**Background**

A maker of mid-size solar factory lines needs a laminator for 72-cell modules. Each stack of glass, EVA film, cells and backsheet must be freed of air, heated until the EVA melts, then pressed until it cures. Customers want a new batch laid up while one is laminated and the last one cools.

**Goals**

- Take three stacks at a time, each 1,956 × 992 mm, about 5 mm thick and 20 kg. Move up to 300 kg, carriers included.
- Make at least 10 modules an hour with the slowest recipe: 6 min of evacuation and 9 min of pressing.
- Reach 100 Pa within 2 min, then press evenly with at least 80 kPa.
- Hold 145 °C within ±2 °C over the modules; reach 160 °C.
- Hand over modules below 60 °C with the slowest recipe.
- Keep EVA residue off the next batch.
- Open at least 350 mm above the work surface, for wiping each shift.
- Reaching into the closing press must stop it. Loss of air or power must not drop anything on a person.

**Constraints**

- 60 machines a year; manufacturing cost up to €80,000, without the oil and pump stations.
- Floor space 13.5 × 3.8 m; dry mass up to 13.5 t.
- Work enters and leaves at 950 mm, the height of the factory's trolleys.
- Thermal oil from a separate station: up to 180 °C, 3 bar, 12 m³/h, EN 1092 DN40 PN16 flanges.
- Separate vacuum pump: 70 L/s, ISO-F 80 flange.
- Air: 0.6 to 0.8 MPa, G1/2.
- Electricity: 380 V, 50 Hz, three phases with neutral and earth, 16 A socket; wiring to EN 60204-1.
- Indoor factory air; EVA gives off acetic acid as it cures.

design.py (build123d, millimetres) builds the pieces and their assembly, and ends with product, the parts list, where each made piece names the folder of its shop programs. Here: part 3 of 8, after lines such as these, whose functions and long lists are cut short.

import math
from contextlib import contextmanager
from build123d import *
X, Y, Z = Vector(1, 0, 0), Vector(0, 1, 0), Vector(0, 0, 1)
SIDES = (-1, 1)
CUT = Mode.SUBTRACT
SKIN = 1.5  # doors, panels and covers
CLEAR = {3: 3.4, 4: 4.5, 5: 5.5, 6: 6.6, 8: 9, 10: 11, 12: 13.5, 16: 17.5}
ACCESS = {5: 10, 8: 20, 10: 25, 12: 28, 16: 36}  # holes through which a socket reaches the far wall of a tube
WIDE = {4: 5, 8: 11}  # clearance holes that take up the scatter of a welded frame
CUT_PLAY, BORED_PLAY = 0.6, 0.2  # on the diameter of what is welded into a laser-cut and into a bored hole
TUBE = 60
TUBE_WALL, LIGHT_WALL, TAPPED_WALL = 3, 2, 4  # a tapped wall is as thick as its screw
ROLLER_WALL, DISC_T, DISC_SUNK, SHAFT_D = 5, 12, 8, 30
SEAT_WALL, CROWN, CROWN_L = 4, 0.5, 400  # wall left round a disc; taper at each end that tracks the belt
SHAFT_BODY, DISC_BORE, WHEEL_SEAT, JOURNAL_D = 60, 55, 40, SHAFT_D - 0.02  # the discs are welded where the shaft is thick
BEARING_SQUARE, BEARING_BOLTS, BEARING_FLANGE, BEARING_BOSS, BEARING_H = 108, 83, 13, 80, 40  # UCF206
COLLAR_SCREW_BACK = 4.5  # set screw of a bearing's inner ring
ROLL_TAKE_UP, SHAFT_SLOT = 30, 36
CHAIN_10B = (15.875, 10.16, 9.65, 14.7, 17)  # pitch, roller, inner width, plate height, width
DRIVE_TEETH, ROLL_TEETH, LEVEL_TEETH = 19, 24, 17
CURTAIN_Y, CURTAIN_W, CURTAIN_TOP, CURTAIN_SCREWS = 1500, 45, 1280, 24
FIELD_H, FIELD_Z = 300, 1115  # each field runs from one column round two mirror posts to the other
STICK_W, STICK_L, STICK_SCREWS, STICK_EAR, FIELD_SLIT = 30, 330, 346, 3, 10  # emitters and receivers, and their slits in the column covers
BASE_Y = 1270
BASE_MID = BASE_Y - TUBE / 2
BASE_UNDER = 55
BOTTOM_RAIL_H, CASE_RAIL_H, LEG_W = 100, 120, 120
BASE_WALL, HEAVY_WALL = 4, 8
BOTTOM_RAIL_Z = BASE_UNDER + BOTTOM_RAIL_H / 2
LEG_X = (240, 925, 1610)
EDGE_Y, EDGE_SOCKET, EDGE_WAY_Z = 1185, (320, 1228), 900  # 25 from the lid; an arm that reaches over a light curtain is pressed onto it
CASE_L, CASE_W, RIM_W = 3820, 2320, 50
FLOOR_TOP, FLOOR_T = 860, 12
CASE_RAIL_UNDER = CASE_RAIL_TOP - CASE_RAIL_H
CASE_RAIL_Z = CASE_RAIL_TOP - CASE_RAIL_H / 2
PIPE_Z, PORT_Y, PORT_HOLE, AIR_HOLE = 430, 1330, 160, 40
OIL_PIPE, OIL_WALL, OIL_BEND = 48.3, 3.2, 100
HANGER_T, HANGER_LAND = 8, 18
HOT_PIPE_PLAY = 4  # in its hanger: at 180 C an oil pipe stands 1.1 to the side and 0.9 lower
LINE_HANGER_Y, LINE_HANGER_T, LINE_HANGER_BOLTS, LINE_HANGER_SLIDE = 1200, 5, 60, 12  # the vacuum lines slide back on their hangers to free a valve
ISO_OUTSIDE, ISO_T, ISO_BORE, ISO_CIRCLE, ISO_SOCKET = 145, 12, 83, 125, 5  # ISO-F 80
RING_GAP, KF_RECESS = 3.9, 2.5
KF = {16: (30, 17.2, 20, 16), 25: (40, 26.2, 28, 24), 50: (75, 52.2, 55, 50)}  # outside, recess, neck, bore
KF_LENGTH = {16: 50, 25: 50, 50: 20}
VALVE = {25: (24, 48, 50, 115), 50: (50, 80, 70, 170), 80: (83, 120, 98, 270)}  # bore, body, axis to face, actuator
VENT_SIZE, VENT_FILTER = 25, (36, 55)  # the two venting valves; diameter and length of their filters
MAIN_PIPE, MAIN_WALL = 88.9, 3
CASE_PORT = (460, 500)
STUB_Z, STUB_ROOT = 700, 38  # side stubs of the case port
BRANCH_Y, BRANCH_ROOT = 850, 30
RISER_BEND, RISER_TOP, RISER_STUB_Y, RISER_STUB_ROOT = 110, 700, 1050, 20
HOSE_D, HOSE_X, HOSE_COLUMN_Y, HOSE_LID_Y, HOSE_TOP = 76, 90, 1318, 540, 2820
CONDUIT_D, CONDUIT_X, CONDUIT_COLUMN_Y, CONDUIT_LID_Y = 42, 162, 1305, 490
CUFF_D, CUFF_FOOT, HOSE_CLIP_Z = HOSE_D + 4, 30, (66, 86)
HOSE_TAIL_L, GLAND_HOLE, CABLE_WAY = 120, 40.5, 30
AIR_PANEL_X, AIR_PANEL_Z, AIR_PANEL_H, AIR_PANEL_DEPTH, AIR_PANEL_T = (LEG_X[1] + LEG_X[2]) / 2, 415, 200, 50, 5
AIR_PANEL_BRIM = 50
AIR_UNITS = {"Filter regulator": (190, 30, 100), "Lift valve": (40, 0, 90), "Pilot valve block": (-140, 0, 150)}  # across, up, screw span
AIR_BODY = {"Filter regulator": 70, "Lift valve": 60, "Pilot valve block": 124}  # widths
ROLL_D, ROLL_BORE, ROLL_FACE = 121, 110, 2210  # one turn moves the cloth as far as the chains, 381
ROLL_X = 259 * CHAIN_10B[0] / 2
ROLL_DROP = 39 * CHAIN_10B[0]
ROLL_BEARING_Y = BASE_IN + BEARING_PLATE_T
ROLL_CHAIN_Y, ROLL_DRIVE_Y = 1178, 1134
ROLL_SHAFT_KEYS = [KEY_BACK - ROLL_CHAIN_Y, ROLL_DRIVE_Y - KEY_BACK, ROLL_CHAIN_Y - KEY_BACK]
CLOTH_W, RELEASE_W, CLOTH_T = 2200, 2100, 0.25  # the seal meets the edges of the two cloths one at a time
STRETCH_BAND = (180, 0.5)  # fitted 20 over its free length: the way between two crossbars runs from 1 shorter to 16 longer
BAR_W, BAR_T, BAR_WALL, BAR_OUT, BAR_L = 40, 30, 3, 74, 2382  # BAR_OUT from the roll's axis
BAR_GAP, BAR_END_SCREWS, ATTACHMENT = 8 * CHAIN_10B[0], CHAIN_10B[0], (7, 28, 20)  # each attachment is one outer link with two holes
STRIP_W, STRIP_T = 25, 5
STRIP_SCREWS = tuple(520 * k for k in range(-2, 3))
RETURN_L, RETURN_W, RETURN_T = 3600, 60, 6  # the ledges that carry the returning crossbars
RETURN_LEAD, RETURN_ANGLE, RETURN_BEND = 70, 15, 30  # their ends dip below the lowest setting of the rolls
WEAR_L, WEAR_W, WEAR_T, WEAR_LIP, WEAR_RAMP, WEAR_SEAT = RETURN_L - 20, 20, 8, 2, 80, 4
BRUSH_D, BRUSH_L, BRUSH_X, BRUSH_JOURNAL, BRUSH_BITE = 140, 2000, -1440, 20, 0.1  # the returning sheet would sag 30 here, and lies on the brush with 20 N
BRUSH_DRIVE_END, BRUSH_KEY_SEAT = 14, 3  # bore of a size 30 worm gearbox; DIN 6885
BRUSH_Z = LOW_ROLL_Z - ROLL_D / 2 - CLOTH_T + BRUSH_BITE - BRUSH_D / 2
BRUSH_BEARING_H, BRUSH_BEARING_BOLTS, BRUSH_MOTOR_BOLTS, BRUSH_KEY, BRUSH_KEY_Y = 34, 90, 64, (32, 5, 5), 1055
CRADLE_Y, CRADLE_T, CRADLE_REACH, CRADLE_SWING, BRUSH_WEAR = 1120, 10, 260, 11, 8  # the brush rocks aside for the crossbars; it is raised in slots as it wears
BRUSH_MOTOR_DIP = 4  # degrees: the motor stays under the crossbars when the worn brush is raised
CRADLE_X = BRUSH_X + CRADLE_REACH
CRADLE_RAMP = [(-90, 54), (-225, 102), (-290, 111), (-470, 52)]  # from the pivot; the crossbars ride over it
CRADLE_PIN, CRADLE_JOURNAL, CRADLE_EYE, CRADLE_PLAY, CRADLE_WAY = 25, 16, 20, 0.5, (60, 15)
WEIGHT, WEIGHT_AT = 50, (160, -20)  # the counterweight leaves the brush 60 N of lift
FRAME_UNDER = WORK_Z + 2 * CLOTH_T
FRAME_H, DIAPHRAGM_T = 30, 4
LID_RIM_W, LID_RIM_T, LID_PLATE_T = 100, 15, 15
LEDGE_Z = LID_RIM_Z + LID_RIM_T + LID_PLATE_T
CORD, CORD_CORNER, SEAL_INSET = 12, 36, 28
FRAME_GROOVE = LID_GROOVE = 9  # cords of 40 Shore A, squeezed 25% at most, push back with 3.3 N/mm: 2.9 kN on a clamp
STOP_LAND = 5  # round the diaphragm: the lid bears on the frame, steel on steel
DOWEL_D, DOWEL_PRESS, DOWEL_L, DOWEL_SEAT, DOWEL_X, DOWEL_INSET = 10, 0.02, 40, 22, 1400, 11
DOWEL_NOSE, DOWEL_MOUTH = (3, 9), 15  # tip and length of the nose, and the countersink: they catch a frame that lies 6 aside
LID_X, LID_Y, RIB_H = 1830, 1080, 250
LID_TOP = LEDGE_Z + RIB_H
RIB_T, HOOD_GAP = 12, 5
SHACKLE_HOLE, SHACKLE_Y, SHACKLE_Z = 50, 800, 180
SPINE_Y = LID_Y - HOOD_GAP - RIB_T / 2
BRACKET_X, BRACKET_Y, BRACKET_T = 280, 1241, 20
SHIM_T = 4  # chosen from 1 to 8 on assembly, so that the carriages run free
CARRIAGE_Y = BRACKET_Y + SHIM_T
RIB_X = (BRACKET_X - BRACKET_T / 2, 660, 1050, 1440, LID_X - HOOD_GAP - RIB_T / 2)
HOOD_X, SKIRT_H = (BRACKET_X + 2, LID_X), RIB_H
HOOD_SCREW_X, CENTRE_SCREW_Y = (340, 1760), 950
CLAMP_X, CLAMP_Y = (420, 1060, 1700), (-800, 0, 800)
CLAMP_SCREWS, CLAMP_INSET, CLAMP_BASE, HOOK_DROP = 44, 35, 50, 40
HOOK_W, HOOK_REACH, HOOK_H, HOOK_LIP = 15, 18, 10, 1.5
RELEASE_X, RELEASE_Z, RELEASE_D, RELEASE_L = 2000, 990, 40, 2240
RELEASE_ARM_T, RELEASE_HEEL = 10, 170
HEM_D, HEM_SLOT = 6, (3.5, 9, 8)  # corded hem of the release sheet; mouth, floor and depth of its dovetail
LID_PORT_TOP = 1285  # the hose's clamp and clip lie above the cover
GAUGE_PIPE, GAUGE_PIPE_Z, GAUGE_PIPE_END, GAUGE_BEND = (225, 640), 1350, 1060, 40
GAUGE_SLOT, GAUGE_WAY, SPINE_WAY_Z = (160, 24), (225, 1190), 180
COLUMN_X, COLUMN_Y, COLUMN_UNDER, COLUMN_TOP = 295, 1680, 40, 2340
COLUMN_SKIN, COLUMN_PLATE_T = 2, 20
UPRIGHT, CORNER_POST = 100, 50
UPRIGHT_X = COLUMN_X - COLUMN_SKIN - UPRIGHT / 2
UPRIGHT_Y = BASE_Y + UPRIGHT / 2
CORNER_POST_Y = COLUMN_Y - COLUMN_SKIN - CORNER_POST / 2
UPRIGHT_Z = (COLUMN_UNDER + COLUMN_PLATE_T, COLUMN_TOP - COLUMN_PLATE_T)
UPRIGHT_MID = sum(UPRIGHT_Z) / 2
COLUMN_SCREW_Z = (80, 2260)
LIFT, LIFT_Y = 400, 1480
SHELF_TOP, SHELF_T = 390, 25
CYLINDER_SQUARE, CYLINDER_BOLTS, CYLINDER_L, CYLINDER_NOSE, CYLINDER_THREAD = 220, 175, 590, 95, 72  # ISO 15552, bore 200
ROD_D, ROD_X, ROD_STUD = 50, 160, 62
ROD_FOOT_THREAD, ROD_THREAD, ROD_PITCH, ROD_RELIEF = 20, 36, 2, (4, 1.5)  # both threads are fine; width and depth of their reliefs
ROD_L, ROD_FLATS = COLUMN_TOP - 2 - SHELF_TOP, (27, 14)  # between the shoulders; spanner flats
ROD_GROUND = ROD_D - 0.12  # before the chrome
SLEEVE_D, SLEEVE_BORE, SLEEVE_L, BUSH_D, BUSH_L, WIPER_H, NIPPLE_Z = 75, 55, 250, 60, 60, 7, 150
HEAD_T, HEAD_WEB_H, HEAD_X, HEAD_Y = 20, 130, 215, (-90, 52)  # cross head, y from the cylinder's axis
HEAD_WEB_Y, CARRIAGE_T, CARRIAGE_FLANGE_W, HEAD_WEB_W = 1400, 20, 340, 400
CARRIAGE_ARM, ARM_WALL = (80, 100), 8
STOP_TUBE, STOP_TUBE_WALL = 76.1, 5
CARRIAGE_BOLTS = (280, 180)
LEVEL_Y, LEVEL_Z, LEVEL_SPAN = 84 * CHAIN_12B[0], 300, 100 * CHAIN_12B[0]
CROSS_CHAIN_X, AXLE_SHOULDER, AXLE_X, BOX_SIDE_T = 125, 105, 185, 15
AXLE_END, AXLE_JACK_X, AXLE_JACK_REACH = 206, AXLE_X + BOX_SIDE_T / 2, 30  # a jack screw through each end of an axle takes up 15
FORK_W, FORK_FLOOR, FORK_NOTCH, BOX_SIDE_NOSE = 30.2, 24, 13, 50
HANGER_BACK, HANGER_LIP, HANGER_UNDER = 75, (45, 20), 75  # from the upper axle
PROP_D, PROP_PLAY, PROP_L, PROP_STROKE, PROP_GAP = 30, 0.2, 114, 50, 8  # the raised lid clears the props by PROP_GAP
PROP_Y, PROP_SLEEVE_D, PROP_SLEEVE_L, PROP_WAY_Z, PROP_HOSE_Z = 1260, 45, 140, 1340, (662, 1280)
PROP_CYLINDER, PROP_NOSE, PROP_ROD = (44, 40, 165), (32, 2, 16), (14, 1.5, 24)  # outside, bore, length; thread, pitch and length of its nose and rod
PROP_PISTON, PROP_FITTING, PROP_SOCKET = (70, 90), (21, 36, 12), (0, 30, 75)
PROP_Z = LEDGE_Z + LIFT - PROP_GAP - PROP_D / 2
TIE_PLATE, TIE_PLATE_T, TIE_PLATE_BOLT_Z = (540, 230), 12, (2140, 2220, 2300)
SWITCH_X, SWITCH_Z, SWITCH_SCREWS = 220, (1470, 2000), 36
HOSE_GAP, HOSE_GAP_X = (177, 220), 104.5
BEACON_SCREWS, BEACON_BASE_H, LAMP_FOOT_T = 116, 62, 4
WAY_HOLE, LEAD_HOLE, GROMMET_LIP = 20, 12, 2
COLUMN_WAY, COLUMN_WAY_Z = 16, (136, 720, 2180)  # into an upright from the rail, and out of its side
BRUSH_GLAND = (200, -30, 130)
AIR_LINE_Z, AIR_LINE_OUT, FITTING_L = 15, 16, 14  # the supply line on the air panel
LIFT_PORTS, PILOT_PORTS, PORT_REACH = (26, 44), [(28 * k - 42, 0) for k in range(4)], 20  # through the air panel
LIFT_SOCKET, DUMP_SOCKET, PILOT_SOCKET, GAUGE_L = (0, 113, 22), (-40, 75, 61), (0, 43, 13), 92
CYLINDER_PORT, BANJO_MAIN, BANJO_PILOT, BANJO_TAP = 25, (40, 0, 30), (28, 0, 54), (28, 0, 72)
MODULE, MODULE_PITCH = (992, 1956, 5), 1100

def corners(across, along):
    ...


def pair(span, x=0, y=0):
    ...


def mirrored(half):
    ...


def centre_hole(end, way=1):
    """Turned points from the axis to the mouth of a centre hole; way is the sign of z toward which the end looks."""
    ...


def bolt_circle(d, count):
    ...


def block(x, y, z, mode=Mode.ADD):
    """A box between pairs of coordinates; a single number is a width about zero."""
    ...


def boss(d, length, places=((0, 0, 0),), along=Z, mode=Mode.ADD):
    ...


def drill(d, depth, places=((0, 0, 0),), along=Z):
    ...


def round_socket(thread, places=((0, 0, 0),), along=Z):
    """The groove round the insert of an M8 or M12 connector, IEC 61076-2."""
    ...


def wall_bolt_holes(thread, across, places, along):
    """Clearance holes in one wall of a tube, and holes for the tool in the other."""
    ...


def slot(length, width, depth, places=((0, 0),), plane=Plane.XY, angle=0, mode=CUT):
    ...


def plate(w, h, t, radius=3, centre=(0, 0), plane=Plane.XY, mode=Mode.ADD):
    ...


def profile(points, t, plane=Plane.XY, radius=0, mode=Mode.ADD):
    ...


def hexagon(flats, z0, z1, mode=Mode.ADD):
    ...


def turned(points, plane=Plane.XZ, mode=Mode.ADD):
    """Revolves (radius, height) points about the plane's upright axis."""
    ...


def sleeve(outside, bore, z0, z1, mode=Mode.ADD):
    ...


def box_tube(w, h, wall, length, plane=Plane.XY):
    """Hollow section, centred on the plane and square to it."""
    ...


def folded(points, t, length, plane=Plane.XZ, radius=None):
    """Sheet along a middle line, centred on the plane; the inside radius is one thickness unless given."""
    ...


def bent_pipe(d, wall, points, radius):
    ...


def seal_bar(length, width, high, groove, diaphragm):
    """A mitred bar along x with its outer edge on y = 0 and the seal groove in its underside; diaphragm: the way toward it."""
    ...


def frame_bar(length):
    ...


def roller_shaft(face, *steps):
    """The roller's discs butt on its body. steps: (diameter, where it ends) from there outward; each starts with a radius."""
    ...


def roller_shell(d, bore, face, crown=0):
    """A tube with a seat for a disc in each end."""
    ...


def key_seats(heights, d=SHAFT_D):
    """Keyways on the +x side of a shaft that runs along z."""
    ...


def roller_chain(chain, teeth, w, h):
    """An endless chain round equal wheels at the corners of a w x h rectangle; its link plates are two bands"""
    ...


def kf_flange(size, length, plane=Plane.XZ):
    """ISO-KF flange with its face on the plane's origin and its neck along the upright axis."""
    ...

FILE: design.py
def make_oil_pipe_hanger():
    with BuildPart() as p:
        block(OIL_PIPE + 2 * HANGER_LAND, (-OIL_PIPE / 2 - HANGER_LAND, CASE_RAIL_UNDER - PIPE_Z), (0, HANGER_T))
        drill(OIL_PIPE + HOT_PIPE_PLAY, HANGER_T)
    return p.part


# ======== Vacuum and air lines ========
def make_iso_flange():
    """ISO-F 80, face on z = 0, with a socket for the tube."""
    with BuildPart() as p:
        sleeve(ISO_OUTSIDE, ISO_BORE, 0, ISO_T)
        drill(MAIN_PIPE + BORED_PLAY, ISO_SOCKET, [(0, 0, ISO_T)], -Z)
        drill(CLEAR[8], ISO_T, bolt_circle(ISO_CIRCLE, 8))
    return p.part


def flange_reach(size):
    """From a valve's axis to the face of the flange that meets it."""
    return VALVE[size][2] + RING_GAP


def make_case_port_tube():
    """Set through the floor, to be welded on the vacuum side; origin at the height of its side stubs."""
    with BuildPart() as p:
        sleeve(MAIN_PIPE, MAIN_PIPE - 2 * MAIN_WALL, PIPE_Z + flange_reach(80) + ISO_T - ISO_SOCKET - STUB_Z, FLOOR_TOP - STUB_Z)
        drill(KF[25][2], MAIN_PIPE, along=-Y)
        drill(KF[16][2], MAIN_PIPE, along=Y)
    return p.part


def make_manifold_tube():
    """Origin at its branch."""
    land = ISO_T - ISO_SOCKET
    with BuildPart() as p:
        sleeve(MAIN_PIPE, MAIN_PIPE - 2 * MAIN_WALL, CASE_PORT[1] + flange_reach(80) + land - BRANCH_Y, PORT_Y - land - BRANCH_Y)
        drill(KF[50][2], MAIN_PIPE, along=-X)
    return p.part


def line_hanger(d):
    """Welded round a vacuum line; its slotted foot is bolted under the case rail."""
    t, top = LINE_HANGER_T, CASE_RAIL_UNDER - PIPE_Z
    folded([(-d / 2 - HANGER_LAND, t / 2), (top - t / 2, t / 2), (top - t / 2, LINE_HANGER_Y + t - BASE_Y)], t, d + 2 * HANGER_LAND, Plane.YZ)
    drill(d + CUT_PLAY, t, [(0, CUT_PLAY / 2)])
    slot(LINE_HANGER_SLIDE + CLEAR[8], CLEAR[8], t, pair(LINE_HANGER_BOLTS, 0, LINE_HANGER_Y - BASE_MID), Plane.XZ.offset(-top), 90)


def make_manifold_hanger():
    with BuildPart() as p:
        line_hanger(MAIN_PIPE)
    return p.part


def make_riser_hanger():
    with BuildPart() as p:
        line_hanger(KF[50][2])
    return p.part


def make_branch_tube():
    with BuildPart() as p:
        sleeve(*KF[50][2:], 0, CASE_PORT[0] - BRANCH_ROOT - HOSE_X - flange_reach(50) - KF_LENGTH[50])
    return p.part


def riser_path():
    start, corner = BRANCH_Y + flange_reach(50) + KF_LENGTH[50] - RISER_STUB_Y, HOSE_COLUMN_Y - RISER_STUB_Y
    return [(0, start, 0), (0, corner, 0), (0, corner, RISER_TOP - KF_LENGTH[50] - PIPE_Z)]


def make_riser_pipe():
    """Origin at its side stub."""
    neck, bore = KF[50][2:]
    with BuildPart() as p:
        bent_pipe(neck, (neck - bore) / 2, riser_path(), RISER_BEND)
        drill(KF[25][2], neck, along=X)
    return p.part


def make_kf50_flange():
    with BuildPart() as p:
        kf_flange(50, KF_LENGTH[50])
    return p.part


def make_kf25_stub():
    with BuildPart() as p:
        kf_flange(25, KF_LENGTH[25])
    return p.part


def make_kf16_stub():
    with BuildPart() as p:
        kf_flange(16, KF_LENGTH[16])
    return p.part


def make_centring_ring(recess):
    """Centring ring with its O-ring as squeezed."""
    with BuildPart() as p:
        sleeve(recess - 0.2, recess - 2.2, -RING_GAP / 2 - 2, RING_GAP / 2 + 2)
        sleeve(recess + 12, recess - 2.2, -RING_GAP / 2, RING_GAP / 2)
    return p.part


def kf_clamp_half(size):
    """The +y half of a clamp, with a lug at each end; gives the bolt's place."""
    outside, _, neck, _ = (d / 2 for d in KF[size])
    bore, root, slope = neck + 1.5, outside + 2.2, math.tan(math.radians(15))
    wide, narrow = (RING_GAP / 2 + 3 + (outside - r) * slope for r in (bore, root))
    turned([(bore, -9), (outside + 7, -9), (outside + 7, 9), (bore, 9), (bore, wide), (root, narrow), (root, -narrow), (bore, -wide)])
    block(4 * outside, (-2 * outside, 0), 20, CUT)
    block((outside + 4, outside + 20), (0, 11), 14)
    block((-outside - 12, -outside - 4), (0, 8), 14)
    return outside + 14


def make_kf_clamp(size):
    with BuildPart() as p:
        bolt = kf_clamp_half(size)
        boss(6, 26, [(bolt, 0, 0)], Y)
        block((bolt - 11, bolt + 11), (22, 32), 3)
    return p.part


def make_kf_clamp_jaw(size):
    with BuildPart() as p:
        kf_clamp_half(size)
    return p.part


def make_angle_valve(size):
    """Seat and port toward -z, side port toward +x, air actuator above. The venting valves draw room air through a sintered cup on the side port."""
    bore, body, reach, top = VALVE[size]
    seat = bore / 2 + 6
    with BuildPart() as p:
        boss(body, 2 * seat + 16, [(0, 0, -seat - 6)])
        plate(body, body, top - seat - 10, body / 5, plane=Plane.XY.offset(seat + 10))
        for way in (-Z, X):
            port = Plane(reach * way, Y, -way)
            if size == VENT_SIZE and way == X:
                boss(KF[size][2], reach, along=X)
                boss(*VENT_FILTER, [(reach - 10) * X], X)
                drill(bore, VENT_FILTER[1] - 13, [port.origin], X)
            elif size in KF:
                kf_flange(size, reach - 10, Plane(port.origin, Y, Y.cross(-way)))
            else:
                boss(MAIN_PIPE, reach - 10, [port.origin], -way)
                boss(ISO_OUTSIDE, ISO_T, [port.origin], -way)
                drill(8, ISO_T, [port.from_local_coords(q) for q in bolt_circle(ISO_CIRCLE, 8)], -way)
        boss(12, FITTING_L, [(0, 0, top)])
        drill(body - 8, 2 * seat, [(0, 0, -seat)])
        drill(bore, reach, along=-Z)
        drill(bore, reach, along=X)
        drill(12, top - 20)
    return p.part


def valve_lift(size):
    return round(0.4 * size)


def make_poppet(size):
    bore, _, _, top = VALVE[size]
    seat = bore / 2 + 6
    with BuildPart() as p:
        boss(bore + 10, 6, [(0, 0, -seat)])
        boss(11.9, seat + top - 20 - valve_lift(size), [(0, 0, -seat)])
    return p.part


def make_vacuum_gauge():
    with BuildPart() as p:
        kf_flange(16, 22)
        turned([(0, 22), (19, 22), (19, 78), (6, 82), (6, GAUGE_L), (0, GAUGE_L)])
    return p.part


def make_hose_tail():
    """A bolt clip squeezes the hose's moulded cuff onto the spigot."""
    band, middle = CUFF_D / 2 + 1, sum(HOSE_CLIP_Z) / 2
    with BuildPart() as p:
        kf_flange(50, CUFF_FOOT)
        sleeve(CUFF_D, KF[50][3], CUFF_FOOT, HOSE_TAIL_L)
        sleeve(2 * band, HOSE_D, *HOSE_CLIP_Z)
        boss(13, HOSE_CLIP_Z[1] - HOSE_CLIP_Z[0], [(-band - 3, s * 13, HOSE_CLIP_Z[0]) for s in SIDES])
        turned([(0, -26), (3, -26), (3, 19), (5, 19), (5, 25), (0, 25)], Plane((-band - 4, 0, middle)))
    return p.part


def make_air_panel():
    """A hat section between two legs; the units stand on its floor at z = 0."""
    t, half = AIR_PANEL_T, (LEG_X[2] - LEG_X[1] - LEG_W) / 2 - 10
    brim = AIR_PANEL_DEPTH - t / 2
    with BuildPart() as p:
        folded(mirrored([(half + AIR_PANEL_BRIM, brim), (half, brim), (half, -t / 2)]), t, AIR_PANEL_H)
        drill(5, t, [q for x, y, span in AIR_UNITS.values() for q in pair(span, x, y)], -Z)
        plate(LIFT_PORTS[0] + 24, LIFT_PORTS[1] + 24, -t, 10, AIR_UNITS["Lift valve"][:2], mode=CUT)
        slot(2 * PILOT_PORTS[-1][0] + 18, 18, -t, [AIR_UNITS["Pilot valve block"][:2]])
    return p.part


def mounting_ears(name):
    span = AIR_UNITS[name][2]
    plate(span + 16, 30, 4)
    drill(CLEAR[5], 4, pair(span))


def supply_fitting(name, way):
    """Mouth of a unit's push-in fitting on the supply line, which runs toward -x."""
    return (way * (AIR_BODY[name] / 2 + FITTING_L), AIR_LINE_Z - AIR_UNITS[name][1], AIR_LINE_OUT)


def make_filter_regulator():
    with BuildPart() as p:
        mounting_ears("Filter regulator")
        block(AIR_BODY["Filter regulator"], 60, (0, 80))
        boss(18, FITTING_L, [supply_fitting("Filter regulator", -1)], X)
        boss(58, 125, [(0, -30, 45)], -Y)
        boss(44, 45, [(0, 30, 45)], Y)
        hexagon(27, 80, 122)
        drill(20.955, 16, [(0, 0, 122)], -Z)  # G1/2 air inlet
    return p.part


def make_lift_valve():
    """Two dump valves in series, each with a switch on its spool, feed the lid's spool and the valve that draws the props in."""
    with BuildPart() as p:
        mounting_ears("Lift valve")
        block(AIR_BODY["Lift valve"], 110, (0, 50))
        boss(18, FITTING_L, [supply_fitting("Lift valve", 1)], -X)
        boss(12, FITTING_L, [supply_fitting("Lift valve", -1)], X)
        boss(18, PORT_REACH, corners(*LIFT_PORTS), -Z)
        block(34, 210, (8, 44))
        for s in SIDES:
            block((s, s * 30), (50, 100), (44, 78))
        boss(12, 10, [DUMP_SOCKET], X)
        boss(12, PORT_REACH, pair(LIFT_PORTS[0]), -Z)
        boss(26, 30, [(0, -105, 26)], -Y)
        boss(12, 10, [LIFT_SOCKET], -Y)
        boss(22, 18, [(0, s * 22, 50) for s in SIDES])
    return p.part


def make_pilot_valve_block():
    with BuildPart() as p:
        mounting_ears("Pilot valve block")
        block(AIR_BODY["Pilot valve block"], 70, (0, 26))
        boss(12, FITTING_L, [supply_fitting("Pilot valve block", 1)], -X)
        boss(12, PORT_REACH, PILOT_PORTS, -Z)
        boss(12, 10, [PILOT_SOCKET], -Y)
        with Locations((0, 12, 43)):
            with GridLocations(28, 1, 4, 1):
                Box(22, 110, 34)
    return p.part


# ======== Sheet transport ========
def make_roll_tube():
    with BuildPart() as p:
        roller_shell(ROLL_D, ROLL_BORE, ROLL_FACE)
    return p.part


def make_roll_disc():
    with BuildPart() as p:
        sleeve(ROLL_D - 2 * SEAT_WALL - BORED_PLAY, DISC_BORE + BORED_PLAY, 0, DISC_T)
    return p.part


def make_roll_shaft():
    with BuildPart() as p:
        roller_shaft(ROLL_FACE, (JOURNAL_D, ROLL_BEARING_Y + BEARING_H + 1))
        key_seats(ROLL_SHAFT_KEYS)
    return p.part


def bar_end_holes():
    """Mouths of the tapped holes in a transport chain's four attachments."""
    return [(x, y + s * BAR_END_SCREWS / 2, 0) for x, y in corners(2 * (ROLL_X + BAR_OUT), BAR_GAP) for s in SIDES]


def make_transport_chain():
    with BuildPart() as p:
        with Locations(*corners(2 * (ROLL_X + BAR_OUT) - ATTACHMENT[0], BAR_GAP)):
            Box(*ATTACHMENT)
        drill(5, 2 * ATTACHMENT[0], [(x - ATTACHMENT[0], y, z) for x, y, z in bar_end_holes()], X)
        roller_chain(CHAIN_10B, ROLL_TEETH, 2 * ROLL_X, ROLL_DROP)
    return p.part


def make_crossbar():
    """Chains and cloth are screwed to its inner wall, z = 0; all heads lie inside the tube."""
    with BuildPart() as p:
        box_tube(BAR_W, BAR_T, BAR_WALL, BAR_L, Plane((0, 0, BAR_T / 2), Y, X))
        wall_bolt_holes(5, BAR_T, [*corners(2 * ROLL_CHAIN_Y, BAR_END_SCREWS), *((x, 0) for x in STRIP_SCREWS)], Z)
    return p.part


def make_clamp_strip():
    with BuildPart() as p:
        block(CLOTH_W, STRIP_W, (0, STRIP_T))
        drill(5, STRIP_T, [(x, 0) for x in STRIP_SCREWS])
    return p.part


def make_carrier_sheet():
    """Origin in the middle of the four rolls; it runs over two of them to a crossbar at each end. A silicone band in its trailing end (+x) keeps it taut."""
    wrap = (ROLL_D + CLOTH_T) / 2
    bar, edge = ROLL_X + BAR_OUT - CLOTH_T / 2, (BAR_GAP - BAR_W) / 2
    half = [(bar, edge), (bar, edge + BAR_W + 10), (ROLL_X + wrap, ROLL_DROP / 2 - 20), (ROLL_X + wrap, ROLL_DROP / 2 + wrap)]
    low, high = Vector(half[1]), Vector(half[2])
    with BuildPart() as p:
        folded(mirrored(half), CLOTH_T, CLOTH_W, radius=wrap)
        with BuildSketch(Plane.XZ):
            with Locations((low + high) / 2):
                Rectangle(*STRETCH_BAND, rotation=X.get_angle(high - low))
        extrude(amount=CLOTH_W / 2, both=True)
        drill(CLEAR[5], 2 * bar + 2, [(-bar - 1, y, BAR_GAP / 2) for y in STRIP_SCREWS], X)
    return p.part


def return_track_line():
    """Middle line of the flat bar, as (x, z)."""
    knee, lead = Vector(RETURN_L / 2, -RETURN_T / 2), (RETURN_LEAD * X).rotate(Axis.Z, -RETURN_ANGLE)
    return mirrored([(point.X, point.Y) for point in (knee + lead, knee)])


def make_return_track():
    """Origin on the top edge that takes the wear strip, +y toward the legs."""
    with BuildPart() as p:
        folded(return_track_line(), RETURN_T, RETURN_W, Plane.XZ.offset(-RETURN_W / 2), RETURN_BEND)
        drill(5, RETURN_T, [(0, WEAR_W / 2)], -Z)
    return p.part

def make_wear_strip():
    """Clips over the edge of a return track and is screwed down in the middle; its ends are feathered to nothing."""
    end, screw = WEAR_L / 2, (0, WEAR_W / 2, WEAR_T)
    with BuildPart() as p:
        profile(mirrored([(end, -RETURN_T - WEAR_LIP), (end, 0), (end - WEAR_RAMP, WEAR_T)]), WEAR_W + WEAR_LIP, Plane.XZ.offset(-WEAR_W))
        block(WEAR_L, (0, WEAR_W), (-RETURN_T, 0), CUT)
        drill(CLEAR[5], WEAR_T + RETURN_T + WEAR_LIP, [screw], -Z)
        drill(ACCESS[5], WEAR_T - WEAR_SEAT, [screw], -Z)
    return p.part


def cradle_arm(thread, span, dip=0):
    """Origin on the pivot. The crossbars press its ramp down; at rest the counterweight holds its tail on the floor tie."""
    x, y = WEIGHT_AT
    rest, tail = BASE_UNDER + TUBE - BOTTOM_RAIL_Z, -LEG_X[1] - CRADLE_X
    heel, under = x + WEIGHT / 2 + 6, y - WEIGHT / 2 - 6
    outline = [*CRADLE_RAMP, (CRADLE_RAMP[-1][0], 35), (-CRADLE_REACH - 50, 5), (-30, -30), (x - WEIGHT, under), (heel, under), (heel, rest), (tail, rest), (tail, rest + 16), (100, 50)]
    bolts = [Vector(-CRADLE_REACH, BRUSH_Z + BRUSH_WEAR / 2 - BOTTOM_RAIL_Z) + (s * span / 2 * X).rotate(Axis.Z, -dip) for s in SIDES]
    profile(outline, CRADLE_T, radius=5)
    drill(CRADLE_EYE, CRADLE_T)
    drill(SHAFT_SLOT, CRADLE_T, [CRADLE_WAY])
    slot(BRUSH_WEAR + CLEAR[thread], CLEAR[thread], CRADLE_T, bolts, angle=90)


def make_front_cradle_arm():
    with BuildPart() as p:
        cradle_arm(10, BRUSH_BEARING_BOLTS)
    return p.part


def make_rear_cradle_arm():
    with BuildPart() as p:
        cradle_arm(8, BRUSH_MOTOR_BOLTS, BRUSH_MOTOR_DIP)
    return p.part


def make_counterweight():
    """Also ties the two arms of the cradle."""
    with BuildPart() as p:
        block(WEIGHT, 2 * CRADLE_Y, WEIGHT)
    return p.part


def make_cradle_pin():
    """Journal on z = 0; it is welded into both walls of a bottom rail."""
    r, body, shoulder, end = (CRADLE_JOURNAL - 0.1) / 2, (CRADLE_PIN - BORED_PLAY) / 2, CRADLE_T + CRADLE_PLAY, BASE_Y - 1 - CRADLE_Y
    with BuildPart() as p:
        turned([(0, 0), (r - 0.5, 0), (r, 1), (r, shoulder), (body - 0.5, shoulder), (body, shoulder + 1), (body, end), (0, end)])
    return p.part


def make_brush_roller():
    """Along z, driven at +z."""
    r, bristles, journal, driven = BRUSH_D / 2, BRUSH_L / 2, BRUSH_JOURNAL / 2, BRUSH_DRIVE_END / 2
    with BuildPart() as p:
        turned([(0, 2 - CRADLE_Y), (journal, 2 - CRADLE_Y), (journal, BRUSH_BEARING_H - CRADLE_Y), (25, BRUSH_BEARING_H - CRADLE_Y), (25, -bristles), (r, -bristles), (r, bristles), (25, bristles),
                (25, CRADLE_Y - 93), (driven, CRADLE_Y - 93), (driven, CRADLE_Y - 30), (0, CRADLE_Y - 30)])
        slot(*BRUSH_KEY, [(0, BRUSH_KEY_Y)], Plane.YZ.offset(driven - BRUSH_KEY_SEAT), 90)
    return p.part


def make_brush_bearing():
    with BuildPart() as p:
        slot(113, 26, 11, mode=Mode.ADD)
        boss(58, 25)
        drill(30, 25)
        drill(38, 12, [(0, 0, 9)])
        drill(12, 11, pair(BRUSH_BEARING_BOLTS))
    return p.part


def make_brush_bearing_insert():
    with BuildPart() as p:
        sleeve(29.9, BRUSH_JOURNAL, 2, BRUSH_BEARING_H)
        sleeve(37.9, BRUSH_JOURNAL, 9.05, 20.95)
        drill(6, BRUSH_JOURNAL, [(0, 0, BRUSH_BEARING_H - COLLAR_SCREW_BACK)], -X)
    return p.part


def make_brush_motor():
    """Hollow-shaft worm gearbox on its output flange (z = 0), with a 56-frame motor along +x."""
    with BuildPart() as p:
        boss(80, 12)
        boss(50, 32)
        plate(80, 96, 60, 8, (0, -9), Plane.XY.offset(31))
        turned([(0, 40), (25, 40), (25, 50), (40, 50), (40, 62), (54, 66), (54, 215), (45, 226), (0, 226)], Plane((0, -30, 61), Y, -Z))
        block((115, BRUSH_GLAND[0] - 15), (-60, 0), (100, 146))
        boss(16, 15, [BRUSH_GLAND], -X)
        drill(32.1, 92)
        drill(44.1, 20.2, [(0, 0, 50.9)])
        drill(8, 12, pair(BRUSH_MOTOR_BOLTS))
    return p.part


def make_brush_motor_hub():
    with BuildPart() as p:
        sleeve(32, BRUSH_DRIVE_END, 30, 93)
        sleeve(44, BRUSH_DRIVE_END, 51, 71)
        block((0, BRUSH_DRIVE_END / 2 + 2.3), BRUSH_KEY[1], (30, 93), CUT)
    return p.part


def make_solar_module():
    with BuildPart() as p:
        plate(*MODULE)
    return p.part


# ======== Lid ========
def clamp_places():
    """Each clamp's frame on the edge of the lid plate: +y outward, z = 0 at the plate's top."""
    sides = [Plane((e * x, s * CASE_W / 2, 0), s * X, Z) for s in SIDES for e in SIDES for x in CLAMP_X]
    return sides + [Plane((e * CASE_L / 2, y, 0), -e * Y, Z) for e in SIDES for y in CLAMP_Y]


def clamp_screw_places():
    return [place.from_local_coords(q) for place in clamp_places() for q in pair(CLAMP_SCREWS, 0, -CLAMP_INSET)]


def dowel_places():
    return [(s * DOWEL_X, s * (CASE_W / 2 - DOWEL_INSET)) for s in SIDES]


def make_lid_plate():
    with BuildPart() as p:
        block(CASE_L, CASE_W, (-LID_PLATE_T, 0))
        drill(KF[50][2] + BORED_PLAY, LID_PLATE_T, [(HOSE_X, HOSE_LID_Y)], -Z)
        drill(KF[16][2] + BORED_PLAY, LID_PLATE_T, [GAUGE_PIPE], -Z)
        drill(6, LID_PLATE_T, clamp_screw_places(), -Z)
    return p.part


def make_lid_side_rim():
    with BuildPart() as p:
        seal_bar(CASE_L, LID_RIM_W, LID_RIM_T, LID_GROOVE, -Z)
        with Locations(Plane((DOWEL_X, -DOWEL_INSET, 0), X, -Z)):
            CounterSinkHole(CLEAR[DOWEL_D] / 2, DOWEL_MOUTH / 2, LID_RIM_T, 90)
    return p.part


def make_lid_end_rim():
    with BuildPart() as p:
        seal_bar(CASE_W, LID_RIM_W, LID_RIM_T, LID_GROOVE, -Z)
    return p.part


def make_lid_rib():
    with BuildPart() as p:
        block(RIB_T, 2 * SPINE_Y - RIB_T, (0, RIB_H))
        drill(SHACKLE_HOLE, RIB_T, [(-RIB_T / 2, s * SHACKLE_Y, SHACKLE_Z) for s in SIDES], X)
    return p.part


def make_lid_centre_rib():
    with BuildPart() as p:
        add(make_lid_rib())
        drill(5, 14, [(0, s * CENTRE_SCREW_Y, RIB_H) for s in SIDES], -Z)
    return p.part


def make_lid_spine():
    with BuildPart() as p:
        block(2 * RIB_X[-1] + RIB_T, RIB_T, (0, RIB_H))
        drill(5, 14, [(e * x, 0, RIB_H) for e in SIDES for x in HOOD_SCREW_X], -Z)
        drill(CABLE_WAY, RIB_T, [(CONDUIT_X, -RIB_T / 2, SPINE_WAY_Z)], Y)
    return p.part


def make_bracket_cheek():
    with BuildPart() as p:
        block(BRACKET_T, (0, BRACKET_Y - BRACKET_T - SPINE_Y - RIB_T / 2), (0, RIB_H))
    return p.part


def make_bracket_face():
    with BuildPart() as p:
        block(2 * BRACKET_X, RIB_H, (0, BRACKET_T))
        drill(16, BRACKET_T, corners(*CARRIAGE_BOLTS))
    return p.part


def make_lid_hood():
    """Top and end, with its origin under the middle of the top; the side skirts are welded on"""
    half = (HOOD_X[1] - HOOD_X[0]) / 2
    with BuildPart() as p:
        folded([(-half, SKIN / 2), (half - SKIN / 2, SKIN / 2), (half - SKIN / 2, SKIN - SKIRT_H)], SKIN, 2 * (LID_Y - SKIN))
        drill(CLEAR[5], SKIN, [(x - sum(HOOD_X) / 2, s * SPINE_Y) for x in HOOD_SCREW_X for s in SIDES])
    return p.part


def make_hood_skirt():
    with BuildPart() as p:
        plate(HOOD_X[1] - HOOD_X[0], SKIRT_H, SKIN, 2 * SKIN)
    return p.part


def make_lid_centre_cover():
    with BuildPart() as p:
        plate(2 * BRACKET_X, 2 * BRACKET_Y, SKIN, 2)
        drill(HOSE_D + 8, SKIN, [(HOSE_X, HOSE_LID_Y)])
        drill(GLAND_HOLE, SKIN, [(CONDUIT_X, CONDUIT_LID_Y)])
        drill(WAY_HOLE, SKIN, [GAUGE_WAY])
        slot(*GAUGE_SLOT, SKIN, [(GAUGE_PIPE[0] + (GAUGE_SLOT[0] - GAUGE_SLOT[1]) / 2, GAUGE_PIPE[1])])
        drill(CLEAR[5], SKIN, corners(2 * RIB_X[0], 2 * CENTRE_SCREW_Y))
    return p.part


def make_lid_port_tube():
    with BuildPart() as p:
        sleeve(*KF[50][2:], -LID_PLATE_T, LID_PORT_TOP - KF_LENGTH[50] - LEDGE_Z)
    return p.part


def gauge_pipe_path():
    rise = GAUGE_PIPE_Z - LEDGE_Z
    return [(0, 0, -LID_PLATE_T), (0, 0, rise), (0, GAUGE_PIPE_END - KF_LENGTH[16] - GAUGE_PIPE[1], rise)]


def make_gauge_pipe():
    neck, bore = KF[16][2:]
    with BuildPart() as p:
        bent_pipe(neck, (neck - bore) / 2, gauge_pipe_path(), GAUGE_BEND)
    return p.part


def make_conduit_gland():
    with BuildPart() as p:
        hexagon(50, 0, 8)
        boss(CONDUIT_D + 7, 36)
        boss(40, 12, along=-Z)
        drill(32, 48, [(0, 0, -12)])
        drill(CONDUIT_D, 26, [(0, 0, 10)])
    return p.part


def make_frame_side_bar():
    with BuildPart() as p:
        frame_bar(CASE_L)
        drill(DOWEL_D, DOWEL_SEAT, [(DOWEL_X, -DOWEL_INSET, FRAME_H)], -Z)
    return p.part


def make_frame_end_bar():
    with BuildPart() as p:
        frame_bar(CASE_W)
    return p.part


def make_frame_hook():
    """The clamp's ring bears on z = 0, behind the lip."""
    with BuildPart() as p:
        with BuildSketch(Plane.YZ.offset(-HOOK_W / 2)) as side:
            Polygon((0, 0), (HOOK_REACH - 4, 0), (HOOK_REACH - 2, -HOOK_LIP), (HOOK_REACH, -HOOK_LIP), (HOOK_REACH, 6), (0, HOOK_H), align=None)
            fillet(side.vertices().sort_by_distance((HOOK_REACH - 4, 0))[0], 6)
        extrude(amount=HOOK_W)
    return p.part


def make_diaphragm():
    """Lies inside the frame's stop land, notched for the dowels."""
    inset = 2 * STOP_LAND + 0.4
    with BuildPart() as p:
        plate(CASE_L - inset, CASE_W - inset, DIAPHRAGM_T, 10)
        slot(2 * DOWEL_INSET + DOWEL_D, DOWEL_D + 2, DIAPHRAGM_T, [(x, y + math.copysign(DOWEL_D, y)) for x, y in dowel_places()], angle=90)
    return p.part


def make_seal_cord():
    with BuildPart() as p:
        with BuildSketch(mode=Mode.PRIVATE) as track:
            RectangleRounded(CASE_L - 2 * SEAL_INSET, CASE_W - 2 * SEAL_INSET, CORD_CORNER)
        path = track.wire()
        with BuildSketch(Plane(origin=path @ 0, z_dir=path % 0)):
            Circle(CORD / 2)
        sweep(path=path)
    return p.part


def make_latch_clamp():
    with BuildPart() as p:
        plate(CLAMP_SCREWS + 16, CLAMP_BASE, 3, 4, (0, -CLAMP_INSET))
        profile([(-55, 3), (-12, 3), (16, 10), (16, 22), (-30, 26), (-74, 24), (-74, 18), (-50, 16)], 16, Plane.YZ.offset(-8))
        boss(10, 36, [(-18, 9, 16)], X)
        with BuildLine(Plane.XZ.offset(-9)) as ring:
            FilletPolyline((-13, 24), (-13, -HOOK_DROP - 2.5), (13, -HOOK_DROP - 2.5), (13, 24), radius=5)
        with BuildSketch(Plane.XY.offset(24)):
            with Locations((-13, 9)):
                Circle(2.5)
        sweep(path=ring.wire())
        drill(CLEAR[6], 3, pair(CLAMP_SCREWS, 0, -CLAMP_INSET))
    return p.part


def make_release_arm():
    """Origin on the rod's axis; its heel lies on the lid's ledge. Both rods are unbolted before the frame is unlatched."""
    edge, ledge = CASE_L / 2 - RELEASE_X, LEDGE_Z - RELEASE_Z
    with BuildPart() as p:
        profile([(edge - RELEASE_HEEL, ledge), (edge + 6, ledge), (-20, -18), (20, -18), (20, 18), (edge + 20, ledge + 20), (edge - RELEASE_HEEL, ledge + 12)], RELEASE_ARM_T)
        drill(CLEAR[10], RELEASE_ARM_T)
    return p.part


def hem_slot():
    mouth, floor, depth = HEM_SLOT
    return mirrored([(mouth / 2, RELEASE_D / 2 + 1), (mouth / 2, RELEASE_D / 2 - 1), (floor / 2, RELEASE_D / 2 - depth)])


def make_release_rod():
    with BuildPart() as p:
        Cylinder(RELEASE_D / 2, RELEASE_L)
        profile(hem_slot(), RELEASE_L, Plane.XY.offset(-RELEASE_L / 2), mode=CUT)
        for s in SIDES:
            drill(10, 22, [(0, 0, s * RELEASE_L / 2)], -s * Z)
    return p.part


def make_release_sheet():
    """Origin at the frame's underside; each end is hemmed into a rod and wound round it, and it drapes over the modules."""
    low, rod = -CLOTH_T / 2, RELEASE_Z - FRAME_UNDER
    under_rod = rod - (RELEASE_D + CLOTH_T) / 2
    half = [(RELEASE_X + 4, under_rod + 0.3), (CASE_L / 2 + 6, low), (CASE_L / 2 - RIM_W - 20, low), (MODULE_PITCH + MODULE[0] / 2 + 40, MODULE[2] + 1)]
    with BuildPart() as p:
        folded([*half, *((-x, z) for x, z in reversed(half))], CLOTH_T, RELEASE_W, radius=40)
        rods = [(e * RELEASE_X, -RELEASE_W / 2, rod) for e in SIDES]
        boss(RELEASE_D + 4 * CLOTH_T, RELEASE_W, rods, Y)
        drill(RELEASE_D, RELEASE_W, rods, Y)
        hem = rod + (RELEASE_D + HEM_D) / 2 - HEM_SLOT[2]
        for x, y, _ in rods:
            block((x - CLOTH_T, x + CLOTH_T), RELEASE_W, (hem, rod + RELEASE_D / 2 + CLOTH_T))
            boss(HEM_D, RELEASE_W, [(x, y, hem)], Y)
    return p.part


# ======== Columns and lift; plates have their origin on the cylinder's axis, +y outward ========
def column_plate():
    plate(2 * (COLUMN_X - COLUMN_SKIN), COLUMN_Y - COLUMN_SKIN - BASE_Y, COLUMN_PLATE_T, 6, (0, (COLUMN_Y - COLUMN_SKIN + BASE_Y) / 2 - LIFT_Y))


def make_column_base():
    with BuildPart() as p:
        column_plate()
        drill(24, COLUMN_PLATE_T)
    return p.part


def column_top():
    column_plate()
    drill(ROD_D, COLUMN_PLATE_T, pair(2 * ROD_X))
    drill(20, COLUMN_PLATE_T, pair(2 * UPRIGHT_X, 0, UPRIGHT_Y - LIFT_Y))


def make_front_column_top():
    with BuildPart() as p:
        column_top()
        drill(5, COLUMN_PLATE_T, [(0, s * BEACON_SCREWS / 2) for s in SIDES])
        drill(22, COLUMN_PLATE_T)  # for the beacon's cable
    return p.part


def make_rear_column_top():
    with BuildPart() as p:
        column_top()
        plate(*HOSE_GAP, COLUMN_PLATE_T, 20, (HOSE_GAP_X, BASE_Y - LIFT_Y), mode=CUT)
    return p.part


def make_column_upright():
    face = -UPRIGHT / 2
    with BuildPart() as p:
        box_tube(UPRIGHT, UPRIGHT, HEAVY_WALL, UPRIGHT_Z[1] - UPRIGHT_Z[0])
        wall_bolt_holes(16, UPRIGHT, [(0, face, z - UPRIGHT_MID) for z in (BOTTOM_RAIL_Z, CASE_RAIL_Z)], Y)
        drill(8, HEAVY_WALL, [(0, face, z - UPRIGHT_MID) for z in TIE_PLATE_BOLT_Z], Y)
        drill(4, UPRIGHT, [(face, 0, z - UPRIGHT_MID) for z in COLUMN_SCREW_Z], X)
        drill(COLUMN_WAY, HEAVY_WALL, [(0, face, COLUMN_WAY_Z[0] - UPRIGHT_MID)], Y)
        drill(WAY_HOLE, UPRIGHT, [(face, 0, z - UPRIGHT_MID) for z in COLUMN_WAY_Z[1:]], X)
        drill(LEAD_HOLE, HEAVY_WALL, [(0, face, EDGE_WAY_Z - UPRIGHT_MID)], Y)
        drill(LEAD_HOLE, HEAVY_WALL, [(0, -face, FIELD_Z - UPRIGHT_MID)], -Y)
    return p.part


def make_prop_upright():
    with BuildPart() as p:
        add(make_column_upright())
        drill(PROP_SLEEVE_D + BORED_PLAY, UPRIGHT, [(0, UPRIGHT / 2, PROP_Z - UPRIGHT_MID)], -Y)
        drill(LEAD_HOLE, HEAVY_WALL, [(0, UPRIGHT / 2, PROP_WAY_Z - UPRIGHT_MID), (PROP_FITTING[0], UPRIGHT / 2, PROP_HOSE_Z[1] - UPRIGHT_MID)], -Y)
        drill(LEAD_HOLE, HEAVY_WALL, [(-UPRIGHT / 2, 0, PROP_HOSE_Z[0] - UPRIGHT_MID)], X)
    return p.part


def make_switch_upright():
    with BuildPart() as p:
        add(make_column_upright())
        drill(4, HEAVY_WALL, [(UPRIGHT_X - SWITCH_X, -UPRIGHT / 2, z + s * SWITCH_SCREWS / 2 - UPRIGHT_MID) for z in SWITCH_Z for s in SIDES], Y)
        drill(LEAD_HOLE, HEAVY_WALL, [(UPRIGHT_X - SWITCH_X, -UPRIGHT / 2, z - UPRIGHT_MID) for z in SWITCH_Z], Y)
    return p.part


def make_column_corner_post():
    with BuildPart() as p:
        box_tube(CORNER_POST, CORNER_POST, TAPPED_WALL, UPRIGHT_Z[1] - UPRIGHT_Z[0])
        drill(4, CORNER_POST, [(-CORNER_POST / 2, 0, z - UPRIGHT_MID) for z in COLUMN_SCREW_Z], X)
    return p.part


def make_lid_prop():
    """A greased bolt that slides out under the bracket of the raised lid. A pin through its nose, z = 0, screws it onto the cylinder's rod."""
    r = (PROP_D - PROP_PLAY) / 2
    with BuildPart() as p:
        turned([(0, 0), (r - 2, 0), (r, 2), (r, PROP_L - 1), (r - 1, PROP_L), (0, PROP_L)])
        drill(PROP_ROD[0], PROP_ROD[2] + 8, [(0, 0, PROP_L)], -Z)
        drill(5, PROP_D, [(0, -PROP_D / 2, 8)], Y)
    return p.part


def make_prop_sleeve():
    """Welded into both walls of an upright; the cylinder screws into its back."""
    r = PROP_SLEEVE_D / 2
    with BuildPart() as p:
        turned([(r - 1, 0), (r, 1), (r, PROP_SLEEVE_L), (PROP_D / 2, PROP_SLEEVE_L), (PROP_D / 2, 0.5), (PROP_D / 2 + 0.5, 0)])
        drill(PROP_NOSE[0], PROP_NOSE[2] + 4, [(0, 0, PROP_SLEEVE_L)], -Z)
    return p.part


def make_prop_cylinder():
    """Shoulder on z = 0, +y downward. Air draws the rod in, where the switch reports it; without air its spring pushes the prop out."""
    outside, bore, length = PROP_CYLINDER
    with BuildPart() as p:
        boss(outside, length)
        boss(PROP_NOSE[0], PROP_NOSE[2], along=-Z)
        boss(12, PROP_FITTING[1], [PROP_FITTING], -Y)
        block(14, (0, PROP_SOCKET[1] + 7), (PROP_SOCKET[2], PROP_SOCKET[2] + 30))
        round_socket(8, [PROP_SOCKET])
        drill(bore, PROP_PISTON[1] - PROP_PISTON[0] + PROP_STROKE, [(0, 0, PROP_PISTON[1])], -Z)
        drill(PROP_ROD[0] + 0.1, length, [(0, 0, PROP_PISTON[0])], -Z)
    return p.part


def prop_rod_end():
    return PROP_L - PROP_SLEEVE_L - PROP_ROD[2]


def make_prop_cylinder_rod():
    rod, piston, (near, far) = PROP_ROD[0] / 2, PROP_CYLINDER[1] / 2 - 0.05, PROP_PISTON
    with BuildPart() as p:
        turned([(0, prop_rod_end()), (rod, prop_rod_end()), (rod, near), (piston, near), (piston, far), (0, far)])
    return p.part


def axle_fork(mouth):
    """The slot for an axle, open toward +y, with a notch for the tip of its jack screw."""
    return mirrored([(FORK_W / 2, mouth), (FORK_W / 2, -FORK_FLOOR), (FORK_NOTCH / 2, -FORK_FLOOR), (FORK_NOTCH / 2, -AXLE_JACK_REACH)])


def make_sprocket_box_side():
    """Origin on the lower axle, which is jacked outward (+x) to tension the cross chains."""
    with BuildPart() as p:
        block((BASE_Y + UPRIGHT - LEVEL_Y, BOX_SIDE_NOSE), (UPRIGHT_Z[0] - LEVEL_Z, SHELF_TOP - SHELF_T - LEVEL_Z), BOX_SIDE_T)
        profile([(y, x) for x, y in axle_fork(BOX_SIDE_NOSE)], BOX_SIDE_T, Plane.XY.offset(-BOX_SIDE_T / 2), mode=CUT)
    return p.part


def make_axle_hanger():
    """A hook with its origin on the upper axle, which is jacked up (+y) to tension the upright chains."""
    with BuildPart() as p:
        block((-HANGER_BACK, -FORK_W / 2), (0, UPRIGHT_Z[1] - LEVEL_Z - LEVEL_SPAN), BOX_SIDE_T)
        block((-HANGER_BACK, HANGER_LIP[0]), (-HANGER_UNDER, HANGER_LIP[1]), BOX_SIDE_T)
        profile(axle_fork(HANGER_LIP[1]), BOX_SIDE_T, Plane.XY.offset(-BOX_SIDE_T / 2), mode=CUT)
    return p.part


def make_cylinder_shelf():
    wide, half = AXLE_X + BOX_SIDE_T, CYLINDER_SQUARE / 2
    with BuildPart() as p:
        profile(mirrored([(wide, -half), (wide, HEAD_Y[1]), (half + 20, HEAD_Y[1]), (half + 20, half + 5)]), SHELF_T, radius=5)
        drill(CLEAR[16], SHELF_T, corners(CYLINDER_BOLTS, CYLINDER_BOLTS))
        drill(ROD_FOOT_THREAD, SHELF_T, pair(2 * ROD_X))
    return p.part


def column_screw_places():
    return [(y - LIFT_Y, z - COLUMN_UNDER) for y in (UPRIGHT_Y, CORNER_POST_Y) for z in COLUMN_SCREW_Z]


def field_slit(x):
    """In line with a light curtain and its mirror post."""
    slot(FIELD_H + FIELD_SLIT, FIELD_SLIT + 4, COLUMN_SKIN, [(CURTAIN_Y - LIFT_Y, FIELD_Z - COLUMN_UNDER)], Plane.YZ.offset(x), 90)


def make_column_cover():
    """Front and one side; the other side is welded on and the corner ground"""
    t, high = COLUMN_SKIN, COLUMN_TOP - COLUMN_UNDER
    side, front = COLUMN_X - t / 2, COLUMN_Y - t / 2 - LIFT_Y
    with BuildPart() as p:
        folded([(side, BASE_Y - LIFT_Y), (side, front), (-COLUMN_X, front)], t, high, Plane.XY.offset(high / 2))
        drill(WIDE[4], t, [(COLUMN_X, y, z) for y, z in column_screw_places()], -X)
        field_slit(COLUMN_X - t)
    return p.part


def make_column_cover_side():
    with BuildPart() as p:
        block((-COLUMN_X, COLUMN_SKIN - COLUMN_X), (BASE_Y - LIFT_Y, COLUMN_Y - COLUMN_SKIN - LIFT_Y), (0, COLUMN_TOP - COLUMN_UNDER))
        drill(WIDE[4], COLUMN_SKIN, [(-COLUMN_X, y, z) for y, z in column_screw_places()], X)
        field_slit(-COLUMN_X)
    return p.part


def cylinder_ports():
    return [(0, -CYLINDER_SQUARE / 2, z) for z in (CYLINDER_PORT, CYLINDER_L - CYLINDER_PORT)]


def make_lift_cylinder():
    cap, rods = 50, corners(CYLINDER_BOLTS, CYLINDER_BOLTS)
    with BuildPart() as p:
        for z in (0, CYLINDER_L - cap):
            plate(CYLINDER_SQUARE, CYLINDER_SQUARE, cap, 20, plane=Plane.XY.offset(z))
        boss(210, CYLINDER_L)
        boss(16, CYLINDER_L, rods)
        boss(75, CYLINDER_L + 60)
        drill(200, CYLINDER_L - 2 * cap, [(0, 0, cap)])
        drill(40.1, cap + 60, [(0, 0, CYLINDER_L - cap)])
        drill(16, 24, rods)
        drill(26.44, 18, cylinder_ports(), Y)  # G3/4
    return p.part


def make_cylinder_rod():
    shoulder = CYLINDER_L + CYLINDER_NOSE
    with BuildPart() as p:
        turned([(0, 55), (99.9, 55), (99.9, 135), (20, 135), (20, shoulder), (18, shoulder), (18, shoulder + CYLINDER_THREAD), (0, shoulder + CYLINDER_THREAD)])
    return p.part


def make_banjo_valve(reducer=0):
    """Screws into a cylinder's port, with a reducer of that height under it; it has push-in fittings for the main hose, for its own pilot, and to pilot the valve at the other end."""
    with BuildPart() as p:
        boss(26.44, 14, along=-Z)
        hexagon(32, 0, 10 + reducer)
        if reducer:
            boss(24, 45, [(0, 0, 5 + reducer / 2)], Y)
        boss(34, 72, [(0, 0, 10 + reducer)])
        boss(10, 90 + reducer)
        for d, (x, y, z) in ((22, BANJO_MAIN), (12, BANJO_PILOT), (12, BANJO_TAP)):
            boss(d, x, [(x, y, z + reducer)], -X)
    return p.part


def make_guide_rod():
    """Shoulder on z = 0. It is screwed into the shelf by the flats on its top end, and a lock nut above the column draws it taut with 150 N m."""
    r, foot, stud, (relief, under) = ROD_GROUND / 2, ROD_FOOT_THREAD / 2, ROD_THREAD / 2, ROD_RELIEF
    low, top = 1 - SHELF_T, ROD_L + ROD_STUD
    with BuildPart() as p:
        turned([*centre_hole(low, -1), (foot - under, low), (foot, low + under), (foot, -relief), (foot - under, under - relief), (foot - under, 0),
                (r - 1, 0), (r, 3), (r, ROD_L - 3), (r - 1, ROD_L),
                (stud - under, ROD_L), (stud - under, ROD_L + relief - under), (stud, ROD_L + relief), (stud, top - under), (stud - under, top), *centre_hole(top)[::-1]])
        for s in SIDES:
            block(ROD_D, (s * ROD_FLATS[0] / 2, s * ROD_D), (top - ROD_FLATS[1], top), CUT)
    return p.part


def make_stop_tube():
    with BuildPart() as p:
        sleeve(STOP_TUBE, STOP_TUBE - 2 * STOP_TUBE_WALL, 0, UPRIGHT_Z[1] - LID_TOP - LIFT)
    return p.part


def make_carriage_flange():
    with BuildPart() as p:
        plate(CARRIAGE_FLANGE_W, RIB_H, CARRIAGE_T, 5)
        drill(CLEAR[16], CARRIAGE_T, corners(*CARRIAGE_BOLTS))
    return p.part


def make_carriage_shim():
    with BuildPart() as p:
        plate(CARRIAGE_FLANGE_W, RIB_H, SHIM_T, 5)
        drill(CLEAR[16], SHIM_T, corners(*CARRIAGE_BOLTS))
    return p.part


def make_carriage_arm():
    with BuildPart() as p:
        box_tube(*CARRIAGE_ARM, ARM_WALL, HEAD_WEB_Y - CARRIAGE_Y - CARRIAGE_T, Plane.XZ)
    return p.part


def make_carriage_web():
    with BuildPart() as p:
        block(HEAD_WEB_W, HEAD_WEB_H, (0, CARRIAGE_T))
    return p.part


def make_carriage_bottom_plate():
    with BuildPart() as p:
        profile(mirrored([(HEAD_X, y) for y in HEAD_Y]), HEAD_T, radius=8)
        drill(SLEEVE_D + BORED_PLAY, HEAD_T, pair(2 * ROD_X))
        drill(ROD_THREAD + 2, HEAD_T)
    return p.part
